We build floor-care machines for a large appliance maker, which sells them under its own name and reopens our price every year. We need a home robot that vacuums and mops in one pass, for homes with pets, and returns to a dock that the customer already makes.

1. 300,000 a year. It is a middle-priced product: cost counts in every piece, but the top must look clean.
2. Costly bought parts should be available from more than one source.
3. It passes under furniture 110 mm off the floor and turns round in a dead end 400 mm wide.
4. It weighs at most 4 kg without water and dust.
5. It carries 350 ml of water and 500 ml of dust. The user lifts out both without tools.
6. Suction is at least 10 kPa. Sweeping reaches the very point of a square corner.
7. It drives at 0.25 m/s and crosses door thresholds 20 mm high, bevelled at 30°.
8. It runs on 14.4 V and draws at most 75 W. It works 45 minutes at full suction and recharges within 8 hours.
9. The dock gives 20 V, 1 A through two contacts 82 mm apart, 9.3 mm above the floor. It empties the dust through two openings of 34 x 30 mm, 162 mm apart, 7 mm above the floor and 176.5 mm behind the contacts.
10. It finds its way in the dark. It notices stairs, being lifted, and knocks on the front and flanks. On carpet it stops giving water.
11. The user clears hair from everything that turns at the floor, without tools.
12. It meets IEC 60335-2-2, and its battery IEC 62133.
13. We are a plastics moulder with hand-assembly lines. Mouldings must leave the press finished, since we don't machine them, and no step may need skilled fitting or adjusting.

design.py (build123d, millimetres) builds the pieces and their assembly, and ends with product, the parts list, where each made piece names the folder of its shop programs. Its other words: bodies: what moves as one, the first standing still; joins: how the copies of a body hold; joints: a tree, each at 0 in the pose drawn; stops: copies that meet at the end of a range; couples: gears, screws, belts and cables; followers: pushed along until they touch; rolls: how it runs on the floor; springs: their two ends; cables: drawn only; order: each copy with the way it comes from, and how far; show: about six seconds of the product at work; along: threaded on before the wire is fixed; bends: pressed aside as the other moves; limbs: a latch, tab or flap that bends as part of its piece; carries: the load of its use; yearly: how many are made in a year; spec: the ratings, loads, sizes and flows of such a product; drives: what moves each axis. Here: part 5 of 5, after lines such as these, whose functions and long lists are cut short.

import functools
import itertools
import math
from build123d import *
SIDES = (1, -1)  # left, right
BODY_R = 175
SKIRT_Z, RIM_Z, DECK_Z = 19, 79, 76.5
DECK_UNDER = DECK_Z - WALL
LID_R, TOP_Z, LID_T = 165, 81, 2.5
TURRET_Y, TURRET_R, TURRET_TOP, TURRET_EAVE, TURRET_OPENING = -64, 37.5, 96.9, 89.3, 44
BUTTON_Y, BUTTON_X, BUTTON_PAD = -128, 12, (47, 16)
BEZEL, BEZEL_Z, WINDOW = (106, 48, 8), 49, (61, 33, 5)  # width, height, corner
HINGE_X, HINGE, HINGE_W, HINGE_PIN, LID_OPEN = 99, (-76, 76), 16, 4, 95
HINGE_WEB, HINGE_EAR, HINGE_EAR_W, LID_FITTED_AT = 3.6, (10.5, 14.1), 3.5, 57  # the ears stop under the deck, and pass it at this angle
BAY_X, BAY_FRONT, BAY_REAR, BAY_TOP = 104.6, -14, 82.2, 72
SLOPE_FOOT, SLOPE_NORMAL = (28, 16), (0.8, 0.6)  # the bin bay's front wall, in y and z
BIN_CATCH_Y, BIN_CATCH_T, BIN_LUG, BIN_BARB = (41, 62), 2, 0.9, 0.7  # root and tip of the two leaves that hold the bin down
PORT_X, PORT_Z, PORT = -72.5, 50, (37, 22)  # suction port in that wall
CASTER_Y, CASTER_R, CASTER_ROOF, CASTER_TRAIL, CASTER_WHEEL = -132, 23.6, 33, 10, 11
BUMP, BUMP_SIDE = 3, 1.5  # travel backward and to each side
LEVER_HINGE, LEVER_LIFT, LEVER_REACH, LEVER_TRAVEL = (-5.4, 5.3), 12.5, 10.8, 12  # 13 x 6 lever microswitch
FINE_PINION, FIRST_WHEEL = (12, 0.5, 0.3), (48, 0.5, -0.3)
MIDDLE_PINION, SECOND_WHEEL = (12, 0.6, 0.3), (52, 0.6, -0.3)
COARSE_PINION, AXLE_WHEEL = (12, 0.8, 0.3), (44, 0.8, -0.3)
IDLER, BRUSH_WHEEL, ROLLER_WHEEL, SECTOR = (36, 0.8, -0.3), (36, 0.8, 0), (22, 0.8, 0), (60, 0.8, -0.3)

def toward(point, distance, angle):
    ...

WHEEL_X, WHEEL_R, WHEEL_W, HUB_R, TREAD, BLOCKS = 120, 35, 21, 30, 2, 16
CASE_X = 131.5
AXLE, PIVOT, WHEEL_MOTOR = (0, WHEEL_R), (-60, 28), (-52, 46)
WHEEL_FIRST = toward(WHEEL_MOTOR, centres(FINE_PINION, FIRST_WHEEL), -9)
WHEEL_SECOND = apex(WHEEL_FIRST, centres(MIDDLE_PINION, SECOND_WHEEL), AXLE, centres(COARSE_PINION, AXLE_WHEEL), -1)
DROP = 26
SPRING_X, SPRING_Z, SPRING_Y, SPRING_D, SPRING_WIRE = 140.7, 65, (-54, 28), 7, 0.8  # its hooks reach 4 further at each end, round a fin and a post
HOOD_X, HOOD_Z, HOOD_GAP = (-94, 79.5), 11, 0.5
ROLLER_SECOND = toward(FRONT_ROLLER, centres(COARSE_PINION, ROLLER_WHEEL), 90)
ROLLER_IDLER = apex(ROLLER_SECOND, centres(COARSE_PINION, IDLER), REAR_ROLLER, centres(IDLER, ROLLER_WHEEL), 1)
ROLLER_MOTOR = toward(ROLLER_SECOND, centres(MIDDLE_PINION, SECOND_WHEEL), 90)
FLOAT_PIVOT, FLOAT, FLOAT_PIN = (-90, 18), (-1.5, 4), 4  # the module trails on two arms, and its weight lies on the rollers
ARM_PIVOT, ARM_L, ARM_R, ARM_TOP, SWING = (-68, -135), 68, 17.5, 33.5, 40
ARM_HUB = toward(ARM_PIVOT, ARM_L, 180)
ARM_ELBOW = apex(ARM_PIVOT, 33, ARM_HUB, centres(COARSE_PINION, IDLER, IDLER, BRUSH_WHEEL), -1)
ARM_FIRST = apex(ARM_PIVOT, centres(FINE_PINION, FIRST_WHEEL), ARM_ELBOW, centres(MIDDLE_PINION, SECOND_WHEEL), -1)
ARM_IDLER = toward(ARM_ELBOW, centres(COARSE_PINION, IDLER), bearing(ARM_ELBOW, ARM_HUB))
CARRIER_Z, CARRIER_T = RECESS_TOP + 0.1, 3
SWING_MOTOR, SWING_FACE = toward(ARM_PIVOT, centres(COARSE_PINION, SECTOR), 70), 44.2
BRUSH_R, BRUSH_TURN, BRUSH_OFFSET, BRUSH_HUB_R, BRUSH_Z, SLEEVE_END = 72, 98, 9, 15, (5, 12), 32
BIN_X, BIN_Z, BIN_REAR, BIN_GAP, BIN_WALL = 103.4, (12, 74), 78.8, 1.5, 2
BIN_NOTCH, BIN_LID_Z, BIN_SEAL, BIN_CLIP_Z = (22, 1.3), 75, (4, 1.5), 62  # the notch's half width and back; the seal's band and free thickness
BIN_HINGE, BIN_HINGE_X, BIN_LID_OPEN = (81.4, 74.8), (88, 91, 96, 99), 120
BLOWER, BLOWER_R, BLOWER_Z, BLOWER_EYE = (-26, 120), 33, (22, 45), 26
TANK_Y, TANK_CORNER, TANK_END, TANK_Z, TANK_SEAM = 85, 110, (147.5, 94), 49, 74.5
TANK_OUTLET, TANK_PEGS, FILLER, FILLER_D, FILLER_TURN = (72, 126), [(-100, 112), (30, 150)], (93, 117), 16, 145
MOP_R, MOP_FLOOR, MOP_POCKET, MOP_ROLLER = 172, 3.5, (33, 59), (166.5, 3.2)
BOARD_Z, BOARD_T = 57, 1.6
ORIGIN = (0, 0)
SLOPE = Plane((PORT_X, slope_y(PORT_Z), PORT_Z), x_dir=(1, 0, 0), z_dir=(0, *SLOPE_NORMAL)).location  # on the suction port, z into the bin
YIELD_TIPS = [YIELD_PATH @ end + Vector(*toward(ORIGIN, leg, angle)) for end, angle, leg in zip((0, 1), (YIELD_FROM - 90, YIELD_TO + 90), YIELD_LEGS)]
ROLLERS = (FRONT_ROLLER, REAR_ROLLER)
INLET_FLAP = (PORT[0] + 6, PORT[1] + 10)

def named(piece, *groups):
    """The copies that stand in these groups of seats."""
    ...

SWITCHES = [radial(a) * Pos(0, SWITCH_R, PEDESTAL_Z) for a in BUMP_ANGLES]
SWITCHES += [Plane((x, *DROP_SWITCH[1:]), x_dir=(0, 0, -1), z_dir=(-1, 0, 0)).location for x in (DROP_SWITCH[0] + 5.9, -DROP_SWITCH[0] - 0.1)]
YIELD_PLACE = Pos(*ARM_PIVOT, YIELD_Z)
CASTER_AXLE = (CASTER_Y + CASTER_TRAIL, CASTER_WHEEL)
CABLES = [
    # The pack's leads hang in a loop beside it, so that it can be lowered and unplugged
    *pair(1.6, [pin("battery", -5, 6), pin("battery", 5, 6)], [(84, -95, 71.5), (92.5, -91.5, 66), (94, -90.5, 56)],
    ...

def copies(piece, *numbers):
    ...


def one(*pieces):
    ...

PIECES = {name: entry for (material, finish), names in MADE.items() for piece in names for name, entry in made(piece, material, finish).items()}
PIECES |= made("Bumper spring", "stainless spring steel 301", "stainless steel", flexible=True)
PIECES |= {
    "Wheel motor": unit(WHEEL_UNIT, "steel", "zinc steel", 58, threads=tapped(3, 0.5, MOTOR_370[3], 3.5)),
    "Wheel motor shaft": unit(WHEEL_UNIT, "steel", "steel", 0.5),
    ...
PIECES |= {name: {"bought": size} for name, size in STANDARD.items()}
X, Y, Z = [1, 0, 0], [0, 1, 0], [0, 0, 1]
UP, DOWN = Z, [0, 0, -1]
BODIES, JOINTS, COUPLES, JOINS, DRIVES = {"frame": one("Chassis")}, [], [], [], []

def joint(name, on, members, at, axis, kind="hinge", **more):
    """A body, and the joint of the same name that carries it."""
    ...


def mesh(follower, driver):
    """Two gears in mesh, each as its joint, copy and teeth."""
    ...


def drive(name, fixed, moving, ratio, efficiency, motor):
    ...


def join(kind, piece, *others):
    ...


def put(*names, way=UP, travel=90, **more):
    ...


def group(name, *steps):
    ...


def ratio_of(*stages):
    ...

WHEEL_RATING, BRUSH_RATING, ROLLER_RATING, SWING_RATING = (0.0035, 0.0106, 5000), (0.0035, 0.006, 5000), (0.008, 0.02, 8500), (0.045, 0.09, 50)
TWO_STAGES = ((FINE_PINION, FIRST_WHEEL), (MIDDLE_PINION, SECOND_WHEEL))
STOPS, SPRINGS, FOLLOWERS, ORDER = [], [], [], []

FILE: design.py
# Wheels
for n, (side, s) in enumerate(zip(("left", "right"), SIDES), 1):
    case, cover, housing = (f"{side.title()} wheel {part}-1" for part in ("case", "cover", "housing"))
    arm, wheel, second, first, rotor = (f"{side} {part}" for part in ("suspension", "wheel", "second gear", "first gear", "rotor"))
    motor, shaft, pinion_n, first_n, second_n, gear_n, axle_n, hub_n, tyre_n, bush_n, end_n, clip_n, spring_n = (
        f"{piece}-{n}" for piece in ("Wheel motor", "Wheel motor shaft", "Fine pinion", "First gear", "Second gear", "Axle gear", "Axle", "Wheel hub", "Tyre",
            "Axle bush", "End bush", "E-clip", "Wheel spring"))
    pins, out, inward = named("Gear pin", side), [s, 0, 0], [-s, 0, 0]
    joint(arm, "frame", [case, cover, motor, bush_n, end_n, *pins, *named("Small screw", side), *named("Motor screw", side)], (s * CASE_X, *PIVOT), X,
        range=[-DROP, 0], lifted=True)
    joint(wheel, arm, [axle_n, gear_n, hub_n, tyre_n, clip_n], (s * WHEEL_X, *AXLE), X)
    joint(second, arm, [second_n], (s * CASE_X, *WHEEL_SECOND), X)
    joint(first, arm, [first_n], (s * CASE_X, *WHEEL_FIRST), X)
    joint(rotor, arm, [shaft, pinion_n], (s * CASE_X, *WHEEL_MOTOR), X)
    mesh((second, second_n, COARSE_PINION), (wheel, gear_n, AXLE_WHEEL))
    mesh((first, first_n, MIDDLE_PINION), (second, second_n, SECOND_WHEEL))
    mesh((rotor, pinion_n, FINE_PINION), (first, first_n, FIRST_WHEEL))
    drive(wheel, motor, shaft, ratio_of(*TWO_STAGES, (COARSE_PINION, AXLE_WHEEL)), 0.75, WHEEL_RATING)
    join("press", case, bush_n, *pins)
    join("press", cover, end_n)
    join("press", shaft, pinion_n)
    join("press", axle_n, gear_n, hub_n)
    join("snap", axle_n, clip_n)
    join("overmould", hub_n, tyre_n)
    join("glue", housing, f"Switch-{n + 2}")
    STOPS += [{"joint": arm, "at": 0, "between": [case, housing]}, {"joint": arm, "at": -DROP, "between": [cover, "Chassis-1"]}]
    SPRINGS.append({"copy": spring_n, "from": [arm, [s * SPRING_X, SPRING_Y[0], SPRING_Z]], "to": ["frame", [s * SPRING_X, SPRING_Y[1], SPRING_Z]]})
    ORDER += [group(f"{side} motor", put(motor, shaft)), group(f"{side} lid", put(cover), put(end_n, way=inward, travel=15)),
        group(f"{side} tyre", put(hub_n), put(tyre_n, in_place="poured")),
              group(f"{side} axle", put(axle_n), put(gear_n, way=out, travel=15)),
              group(f"{side} module", put(case), put(bush_n, pins, way=out, travel=25), put(f"@{side} motor", way=inward, travel=20),
              put(named("Motor screw", side), way=out, travel=20), put(pinion_n, way=out, travel=20),
                    put(first_n, way=out, travel=20), put(f"@{side} axle", way=out, travel=40), put(second_n, way=out, travel=20),
                        put(f"@{side} lid", way=out, travel=20),
                    put(named("Small screw", side), way=out, travel=20), put(f"@{side} tyre", way=inward, travel=50), put(clip_n, way=DOWN, travel=6)),
              group(f"{side} housing", put(housing), put(f"Switch-{n + 2}", f"Switch lever-{n + 2}", travel=30))]

# Rollers, on their floating housing
ROLLER_PINS, LATCHES = named("Gear pin", "rollers"), one("Guard latch", "Left guard latch")
joint("float", "frame", one("Roller housing", "Roller case", "Roller cover", "Roller motor", "Guard", "Blade") + ROLLER_PINS + copies("Long screw", 1, 2, 3)
    + named("Small screw", "guard") + LATCHES
      + [c for piece in ("Roller motor screw", "Journal bush", "Bearing cap", "Roller bearing outer") for c in copies(piece, 1, 2)],
          (0, *FLOAT_PIVOT), X, range=list(FLOAT), holds_by="load", lifted=True)
for n, (side, at) in enumerate(zip(("front", "rear"), ROLLERS), 1):
    core, gear_n, drive_n, idle_n, pin_n, inner, outer, cap = (f"{piece}-{n}"
        for piece in ("Roller core", "Roller gear", "Drive plug", "Idle plug", "Roller pin", "Roller bearing inner", "Roller bearing outer", "Bearing cap"))
    rubber, bristles = f"{side.title()} vanes-1", one("Bristle strip") * (side == "rear")
    joint(f"{side} roller", "float", [core, rubber, *bristles, gear_n, drive_n, idle_n, pin_n, inner], (0, *at), X)
    join("overmould", core, rubber)
    join("glue", core, *bristles)
    join("glue", core, drive_n, idle_n)
    join("press", pin_n, idle_n, inner)
    join("press", cap, outer)
    ORDER += [group(f"{side} cap", put(pin_n), put(inner, outer, way=[-1, 0, 0], travel=10), put(cap, way=[-1, 0, 0], travel=10)),
              group(f"{side} roller", put(core), put(rubber, in_place="poured"), *[put(b, in_place="wound") for b in bristles], put(drive_n, way=X, travel=15),
              put(idle_n, way=[-1, 0, 0], travel=15),
                    put(f"@{side} cap", way=[-1, 0, 0], travel=15))]
joint("roller second gear", "float", ["Second gear-4"], (HOOD_X[1], *ROLLER_SECOND), X)
joint("roller idler", "float", ["Idler-2"], (HOOD_X[1], *ROLLER_IDLER), X)
joint("roller rotor", "float", one("Roller motor shaft", "Roller pinion"), (HOOD_X[1], *ROLLER_MOTOR), X)
mesh(("roller second gear", "Second gear-4", COARSE_PINION), ("front roller", "Roller gear-1", ROLLER_WHEEL))
mesh(("roller idler", "Idler-2", IDLER), ("roller second gear", "Second gear-4", COARSE_PINION))
mesh(("rear roller", "Roller gear-2", ROLLER_WHEEL), ("roller idler", "Idler-2", IDLER))
mesh(("roller rotor", "Roller pinion-1", MIDDLE_PINION), ("roller second gear", "Second gear-4", SECOND_WHEEL))
drive("front roller", "Roller motor-1", "Roller motor shaft-1", ratio_of(TWO_STAGES[1], (COARSE_PINION, ROLLER_WHEEL)), 0.85, ROLLER_RATING)
join("press", "Roller case-1", *ROLLER_PINS, *copies("Journal bush", 1, 2))
join("press", "Roller motor shaft-1", "Roller pinion-1")
join("glue", "Guard-1", "Blade-1")
join("snap", "Roller housing-1", "Guard-1", *LATCHES)  # the guard is hooked in at the front and swung shut, and comes off by its latches
STOPS += [{"joint": "float", "at": at, "between": ["Roller housing-1", other]} for at, other in zip(FLOAT, ("Pivot pin-2", "Chassis-1"))]
ORDER += [group("roller motor", put(one("Roller motor", "Roller motor shaft"))),
          group("roller drive", put("Roller case-1"), put(ROLLER_PINS, copies("Journal bush", 1, 2), way=X, travel=25),
          put("@roller motor", way=[-1, 0, 0], travel=20), put(copies("Roller motor screw", 1, 2), way=X, travel=20),
                put(copies("Roller gear", 1, 2), way=X, travel=35), put("Idler-2", way=X, travel=20), put("Second gear-4", way=X, travel=20),
                    put("Roller pinion-1", way=X, travel=20), put("Roller cover-1", way=X, travel=20)),
          group("roller module", put("Roller housing-1"), put("@front roller", way=DOWN, travel=40), put("@rear roller", way=DOWN, travel=40),
          put("@roller drive", way=X, travel=60), put(copies("Long screw", 1, 2, 3), way=X, travel=30)),
          group("guard", put("Guard-1"), put(LATCHES, travel=20), put(named("Small screw", "guard"), travel=20),
          put("Blade-1", way=DOWN, travel=15))]

# Side brush, on its arm
ARM_GEAR_PINS = named("Gear pin", "arm")
joint("swing", "frame", one("Carrier"), (*ARM_PIVOT, CARRIER_Z), Z, range=[-SWING, 0])
joint("swing pinion", "frame", one("Swing motor shaft", "Swing pinion"), (*SWING_MOTOR, CARRIER_Z), Z)
joint("arm", "swing", one("Arm top", "Arm bottom", "Arm disc", "Arm pad", "Brush motor")
    + ["Journal bush-3", *ARM_GEAR_PINS, *named("Small screw", "arm"), *named("Motor screw", "arm")], (*ARM_PIVOT, ARM_TOP), Z, range=[-SWING, 0])
joint("side brush", "arm", one("Brush gear", "Brush core", "Brush hub", "Felt washer") + copies("Tuft", 1, 2, 3), (*ARM_HUB, BRUSH_Z[1]), Z)
for name, members, at in (("brush idler", ["Idler-1"], ARM_IDLER), ("brush second gear", ["Second gear-3"], ARM_ELBOW),
    ("brush first gear", ["First gear-3"], ARM_FIRST), ("brush rotor", ["Brush motor shaft-1", "Fine pinion-3"], ARM_PIVOT)):
    joint(name, "arm", members, (*at, ARM_TOP), Z)
mesh(("swing pinion", "Swing pinion-1", COARSE_PINION), ("swing", "Carrier-1", SECTOR))
mesh(("brush idler", "Idler-1", IDLER), ("side brush", "Brush gear-1", BRUSH_WHEEL))
mesh(("brush second gear", "Second gear-3", COARSE_PINION), ("brush idler", "Idler-1", IDLER))
mesh(("brush first gear", "First gear-3", MIDDLE_PINION), ("brush second gear", "Second gear-3", SECOND_WHEEL))
mesh(("brush rotor", "Fine pinion-3", FINE_PINION), ("brush first gear", "First gear-3", FIRST_WHEEL))
drive("swing", "Swing motor-1", "Swing motor shaft-1", ratio_of((COARSE_PINION, SECTOR)), 0.9, SWING_RATING)
drive("side brush", "Brush motor-1", "Brush motor shaft-1", ratio_of(*TWO_STAGES, (COARSE_PINION, BRUSH_WHEEL)), 0.7, BRUSH_RATING)
join("press", "Arm top-1", *ARM_GEAR_PINS)
join("press", "Arm bottom-1", "Journal bush-3")
join("press", "Brush motor shaft-1", "Fine pinion-3")
join("press", "Swing motor shaft-1", "Swing pinion-1")
join("glue", "Arm top-1", "Arm disc-1")
join("glue", "Arm bottom-1", "Arm pad-1")
join("overmould", "Brush hub-1", "Brush core-1", *copies("Tuft", 1, 2, 3))
join("snap", "Brush gear-1", "Brush hub-1")
STOPS += [{"joint": "swing", "at": 0, "between": one("Carrier", "Chassis")}, {"joint": "arm", "at": 0, "between": one("Arm top", "Carrier")},
    {"joint": "arm", "at": -SWING, "between": one("Arm top", "Chassis")}]
SPRINGS.append({"copy": "Arm spring-1", **{end: [body, list((YIELD_PLACE * Pos(tip)).position)] for end, body, tip in zip(("from", "to"), ("arm", "swing"), YIELD_TIPS)}})
ORDER += [group("brush motor", put(one("Brush motor", "Brush motor shaft"))),
    group("arm lid", put("Arm bottom-1"), put("Journal bush-3", travel=15), put("Arm pad-1", way=[*toward(ORIGIN, 1, -112), 0], travel=10)),
          group("arm", put("Arm top-1"), put("Arm disc-1", travel=5), put(ARM_GEAR_PINS, way=DOWN, travel=20), put("@brush motor", travel=30),
          put(named("Motor screw", "arm"), way=DOWN, travel=20),
                *[put(c, way=DOWN, travel=20) for c in ("Fine pinion-3", "First gear-3", "Brush gear-1", "Idler-1", "Second gear-3", "@arm lid")],
                    put(named("Small screw", "arm"), way=DOWN, travel=20)),
          group("swing motor", put(one("Swing motor", "Swing motor shaft"))),
          group("swing drive", put("Swing bracket-1"), put("@swing motor", travel=20), put(copies("Swing motor screw", 1, 2), way=DOWN, travel=15),
          put("Swing pinion-1", way=DOWN, travel=15)),
          group("side brush", put("Brush core-1", copies("Tuft", 1, 2, 3)), put("Brush hub-1", in_place="poured"))]

# Caster, bumper, switches, lid, bin, tank, lidar, blower and mop
joint("caster", "frame", one("Caster fork", "Caster stem", "Caster axle") + ["E-clip-3"], (0, CASTER_Y, CASTER_ROOF), Z)
joint("caster roller", "caster", one("Caster roller"), (0, *CASTER_AXLE), X)
joint("bumper", "frame", one("Bumper", "Bumper strip", "Bezel", "Front window", "Wall window", "Wall sensor") + named("Small screw", "strip"),
    (0, -BODY_R, BEZEL_Z), Y, "slide", range=[0, BUMP])
STOPS += [{"joint": "bumper", "at": at, "between": one("Bumper strip", "Chassis")} for at in (0, BUMP)]
for n, (place, pusher) in enumerate(zip(SWITCHES, one("Bumper", "Bumper", "Left wheel cover", "Right wheel cover")), 1):
    hinge_at = (place * Pos(*LEVER_HINGE, 2.9)).position
    joint(f"lever {n}", "frame", [f"Switch lever-{n}"], hinge_at, hinge_at - (place * Pos(*LEVER_HINGE, 3.9)).position, range=[0, LEVER_TRAVEL])
    FOLLOWERS.append({"joint": f"lever {n}", "between": [f"Switch lever-{n}", pusher], "toward": -1})
joint("lid", "frame", one("Lid") + copies("Lid hinge", 1, 2), (0, *HINGE), X, range=[0, LID_OPEN], holds_by="hand")
STOPS += [{"joint": "lid", "at": 0, "between": one("Lid", "Top shell")}, {"joint": "lid", "at": LID_OPEN, "between": one("Lid hinge", "Top shell")}]
BIN_PINS = copies("Hinge pin", 1, 2)
joint("bin", "frame", one("Bin", "Inlet flap", "Filter frame", "Filter media", "Filter seal") + copies("Flap", 1, 2) + BIN_PINS, (0, 45, BIN_Z[0]), Z, "slide",
    range=[0, 70], after={"lid": LID_OPEN}, comes_out=True, holds_by="hand")
joint("bin lid", "bin", one("Bin lid", "Bin seal"), (0, *BIN_HINGE), [-1, 0, 0], range=[0, BIN_LID_OPEN], after={"lid": LID_OPEN, "bin": 70, "bin clip": 5},
    holds_by=one("Bin lid", "Bin"))
STOPS += [{"joint": "bin lid", "at": 0, "between": one("Bin seal", "Bin")}, {"joint": "bin lid", "at": BIN_LID_OPEN, "between": one("Bin lid", "Bin")}]
joint("tank", "frame", one("Tank", "Tank top", "Tank valve", "Fill plug"), (*TANK_OUTLET, TANK_Z), Z, "slide", range=[0, 35], after={"lid": LID_OPEN},
    comes_out=True, holds_by="hand")
joint("lidar", "frame", one("Lidar head"), (0, TURRET_Y, TOP_Z), Z)
joint("impeller", "frame", one("Impeller"), (*BLOWER, BLOWER_Z[0]), Z)
joint("mop roller", "frame", one("Mop roller"), (0, *MOP_ROLLER), X)
drive("lidar", "Lidar base-1", "Lidar head-1", 1, 1, (0.003, 0.008, 300))
drive("impeller", "Blower-1", "Impeller-1", 1, 1, (0.0076, 0.016, 41000))
join("press", "Caster fork-1", "Caster stem-1")
join("snap", "Caster fork-1", "Caster axle-1")
join("snap", "Caster stem-1", "E-clip-3")
join("glue", "Bumper-1", "Bezel-1", "Wall window-1")
join("glue", "Bezel-1", "Front window-1")
join("glue", "Wall window-1", "Wall sensor-1")
join("press", "Chassis-1", *copies("Cliff sensor", 1, 2, 3, 4, 5, 6), "Carpet sensor-1")
join("snap", "Chassis-1", "Bottom cover-1", "Bellows-1")
join("glue", "Chassis-1", *copies("Switch", 1, 2), "Blower duct-1", "Battery pad-1", "Muffler-1", *copies("Port seal", 1, 2))
join("glue", "Muffler-1", "Muffler-2")
join("glue", "Blower duct-1", "Blower seal-1")
join("glue", "Top shell-1", "Speaker-1")
join("snap", "Top shell-1", "Front panel-1", "Tank seat-1")
join("weld", "Lid-1", *copies("Lid hinge", 1, 2))
join("press", "Bin-1", *BIN_PINS)
join("glue", "Bin lid-1", "Bin seal-1")
join("snap", "Bin-1", "Filter frame-1")
join("glue", "Bin-1", "Inlet flap-1", *copies("Flap", 1, 2))
join("glue", "Filter frame-1", "Filter media-1", "Filter seal-1")
join("weld", "Tank-1", "Tank top-1")
join("press", "Tank top-1", "Fill plug-1")
join("snap", "Tank-1", "Tank valve-1")
join("snap", "Chassis-1", *copies("Mop latch", 1, 2))
join("glue", "Mop holder-1", "Mop roller frame-1", *copies("Hook tape", 1, 2, 3))
join("sew", "Mop pad-1", "Mop welt-1", *copies("Loop tape", 1, 2, 3))
INTO_BIN, RIGHT = [0, *SLOPE_NORMAL], [-1, 0, 0]
ORDER += [group("caster", put("Caster fork-1"), put("Caster stem-1", travel=15), put("Caster roller-1", way=DOWN, travel=30),
    put("Caster axle-1", way=X, travel=40)),
          group("bumper", put("Bumper-1"), put("Bezel-1", way=Y, travel=30), put("Front window-1", way=Y, travel=20), put("Wall window-1", way=X, travel=20),
          put("Wall sensor-1", way=X, travel=20)),
          group("shell", put("Top shell-1"), put("Turret cover-1", travel=30), put(named("Small screw", "turret"), way=DOWN, travel=70),
          put("Speaker-1", way=DOWN, travel=50), put("Tank seat-1", travel=40)),
          group("lid", put("Lid-1"), put(copies("Lid hinge", 1, 2), way=DOWN, travel=20)),
          group("filter", put("Filter frame-1"), put("Filter media-1", way=[0, -1, 0], travel=20), put("Filter seal-1", way=Y, travel=10)),
          group("bin lid", put("Bin lid-1"), put("Bin seal-1", way=DOWN, travel=25)),
          group("bin", put("Bin-1"), put(copies("Flap", 1, 2), way=DOWN, travel=10), put("Inlet flap-1"), put("@bin lid", travel=25),
          put(BIN_PINS[0], way=X, travel=15), put(BIN_PINS[1], way=RIGHT, travel=15), put("@filter", way=Y, travel=25)),
          group("tank", put("Tank-1"), put("Tank valve-1", travel=40), put("Tank top-1", travel=10), put("Fill plug-1", travel=10)),
          group("pad", put("Mop pad-1"), put(copies("Loop tape", 1, 2, 3), "Mop welt-1", travel=10)),
          group("mop", put("Mop holder-1"), put(copies("Mop latch", 1, 2), travel=20), put(named("Small screw", "mop"), travel=20),
          put(copies("Hook tape", 1, 2, 3), way=DOWN, travel=5), put("@pad", way=X, travel=320),
          put(one("Mop roller frame", "Mop roller"), way=DOWN, travel=10)),
          put("Chassis-1"), put(copies("Cliff sensor", 1, 2, 3, 4), copies("Charging pad", 1, 2), "Battery pad-1", "@caster", way=DOWN, travel=60),
          put("Carpet sensor-1", way=DOWN, travel=30), put(named("Small screw", "pads"), way=DOWN, travel=30),
          put("E-clip-3", way=RIGHT, travel=6), put(copies("Port seal", 1, 2), copies("Cliff sensor", 5, 6), "Muffler-1"), put("Muffler-2"),
          put("@left module", "@right module"), put("@roller module", way=DOWN), put("Pivot pin-1", way=X, travel=70),
          put("Pivot pin-2", way=RIGHT, travel=70), put("Bellows-1", way=INTO_BIN, travel=20),
          put("@left housing", "@right housing"), put(named("Big screw", "housings")), put(copies("Wheel spring", 1, 2)),
          put(copies("Switch", 1, 2), copies("Switch lever", 1, 2)), put(copies("Bumper spring", 1, 2), "Camera-1"),
          put(named("Small screw", "leaves", "camera")),
          put("Carrier-1"), put("Arm spring-1"), put("@swing drive"), put(named("Small screw", "bracket")),
          put("@bumper", way=[0, -1, 0], travel=200), put("Bumper strip-1", way=DOWN, travel=40), put(named("Small screw", "strip"), way=DOWN, travel=30),
          put("@arm", way=DOWN), put("Blower duct-1", "Exhaust duct-1", "Pump-1"),
          put(named("Small screw", "duct", "exhaust", "pump")),
          put("Blower seal-1"), put(one("Blower", "Impeller")), put(named("Big screw", "blower")), put("Main board-1"), put(one("Lidar base", "Lidar head")),
          put(named("Small screw", "board", "lidar")),
          put("@shell"), put(named("Big screw", "shell")), put("Battery-1", way=DOWN), put("Bottom cover-1", way=DOWN, travel=40),
          put(named("Big screw", "cover"), way=DOWN, travel=30),
          put("@bin", "@tank", "Button pad-1"), put("@lid", travel=50, turn={"at": [0, *HINGE], "axis": X, "angle": LID_FITTED_AT}),
          put("Front panel-1", travel=40), put("@guard", way=DOWN, travel=30),
          put("Felt washer-1", way=DOWN, travel=15), put("@side brush", way=DOWN, travel=15),
          put("@mop", way=Y, travel=110)]

# The two keys of the button pad, the two leaves that hold the bin, the clip of its lid, and the flap that the suction lifts
LIMBS = []
for key, side, s in zip(("power", "home"), ("left", "right"), SIDES):
    (x0, x1), (x2, x3) = sorted((s * 1, s * (BUTTON_X + 6))), sorted((s * BIN_X, s * (BAY_X + BIN_CATCH_T + 0.6)))
    LIMBS.append({"name": f"{key} key", "of": "Button pad-1", "box": [[x0, -6, BOARD_Z], [x1, 6, TOP_Z + 1]], "at": [s * 1, BUTTON_Y, TOP_Z - 0.75],
        "axis": [0, s, 0], "range": [0, 3.5]})
    LIMBS.append({"name": f"{side} catch", "of": "Top shell-1", "box": [[x2, BIN_CATCH_Y[0], BAY_TOP - 1], [x3, BIN_CATCH_Y[1] + 0.5, RIM_Z]],
        "at": [s * (BAY_X + BIN_CATCH_T / 2), BIN_CATCH_Y[0], DECK_UNDER], "axis": [0, 0, -s], "range": [0, 3.5]})
    FOLLOWERS.append({"joint": f"{side} catch", "between": one("Top shell", "Bin"), "toward": -1})
LIMBS.append({"name": "bin clip", "of": "Bin lid-1", "box": [[-6.2, -4, BIN_CLIP_Z - 3], [6.2, 1, BIN_LID_Z - 0.5]], "at": [0, -0.9, BIN_LID_Z - 0.5], "axis": RIGHT, "range": [0, 5]})
FLAP_ROOT = PORT[1] / 2 + 1
LIMBS.append({"name": "inlet flap", "of": "Inlet flap-1", "box": [[-INLET_FLAP[0], -INLET_FLAP[1], -1], [INLET_FLAP[0], FLAP_ROOT, 1]],
    "at": list((SLOPE * Pos(0, FLAP_ROOT, BIN_GAP + BIN_WALL + 0.25)).position), "axis": RIGHT, "range": [0, 60]})

product = {
    "name": "Robot vacuum and mop",
    "yearly": 300000,
    "pieces": PIECES,
    "bodies": BODIES,
    "joins": JOINS,
    "joints": JOINTS,
    "stops": STOPS,
    "couples": COUPLES,
    "followers": FOLLOWERS,
    "drives": DRIVES,
    "springs": SPRINGS,
    "bends": [[leaf, "Bumper-1"] for leaf in copies("Bumper spring", 1, 2)] + [one("Bellows", "Roller housing"), one("Bellows", "Bin")],
    "rolls": {"along": [0, -1, 0], "wheels": [["left wheel", "Tyre-1"], ["right wheel", "Tyre-2"], ["caster roller", "Caster roller-1"]]},
    "carries": [{"on": one("Tank"), "newtons": 3.5}, {"on": one("Bin"), "newtons": 2}],  # water and dirt
    "limbs": LIMBS,
    "cables": CABLES,
    "order": ORDER,
    "show": [
        {"move": {"swing": -SWING, "lidar": 360, "side brush": 240, "front roller": 720, "impeller": 1440, "roll": 80}, "seconds": 1.5, "steady": True},
        {"move": {"swing": 0, "lidar": 1080, "side brush": 720, "front roller": 2160, "impeller": 4320, "roll": 260}, "seconds": 2.5, "steady": True},
        {"move": {"bumper": BUMP}, "seconds": 0.3},
        {"move": {"bumper": 0, "roll": 220}, "seconds": 0.5},
        {"move": {"lid": LID_OPEN}, "seconds": 1},
        {"move": {"bin": 70}, "seconds": 0.7},
    ],
    "spec": {"size": [None, 2 * BODY_R, TURRET_TOP], "grams": 3580, "volts": 14.4, "watts": 75,
             "flows": [{"of": "air", "in": [PORT_X, -20, 38], "out": [-85, 128, 38], "open": {"inlet flap": 60}}]},
}
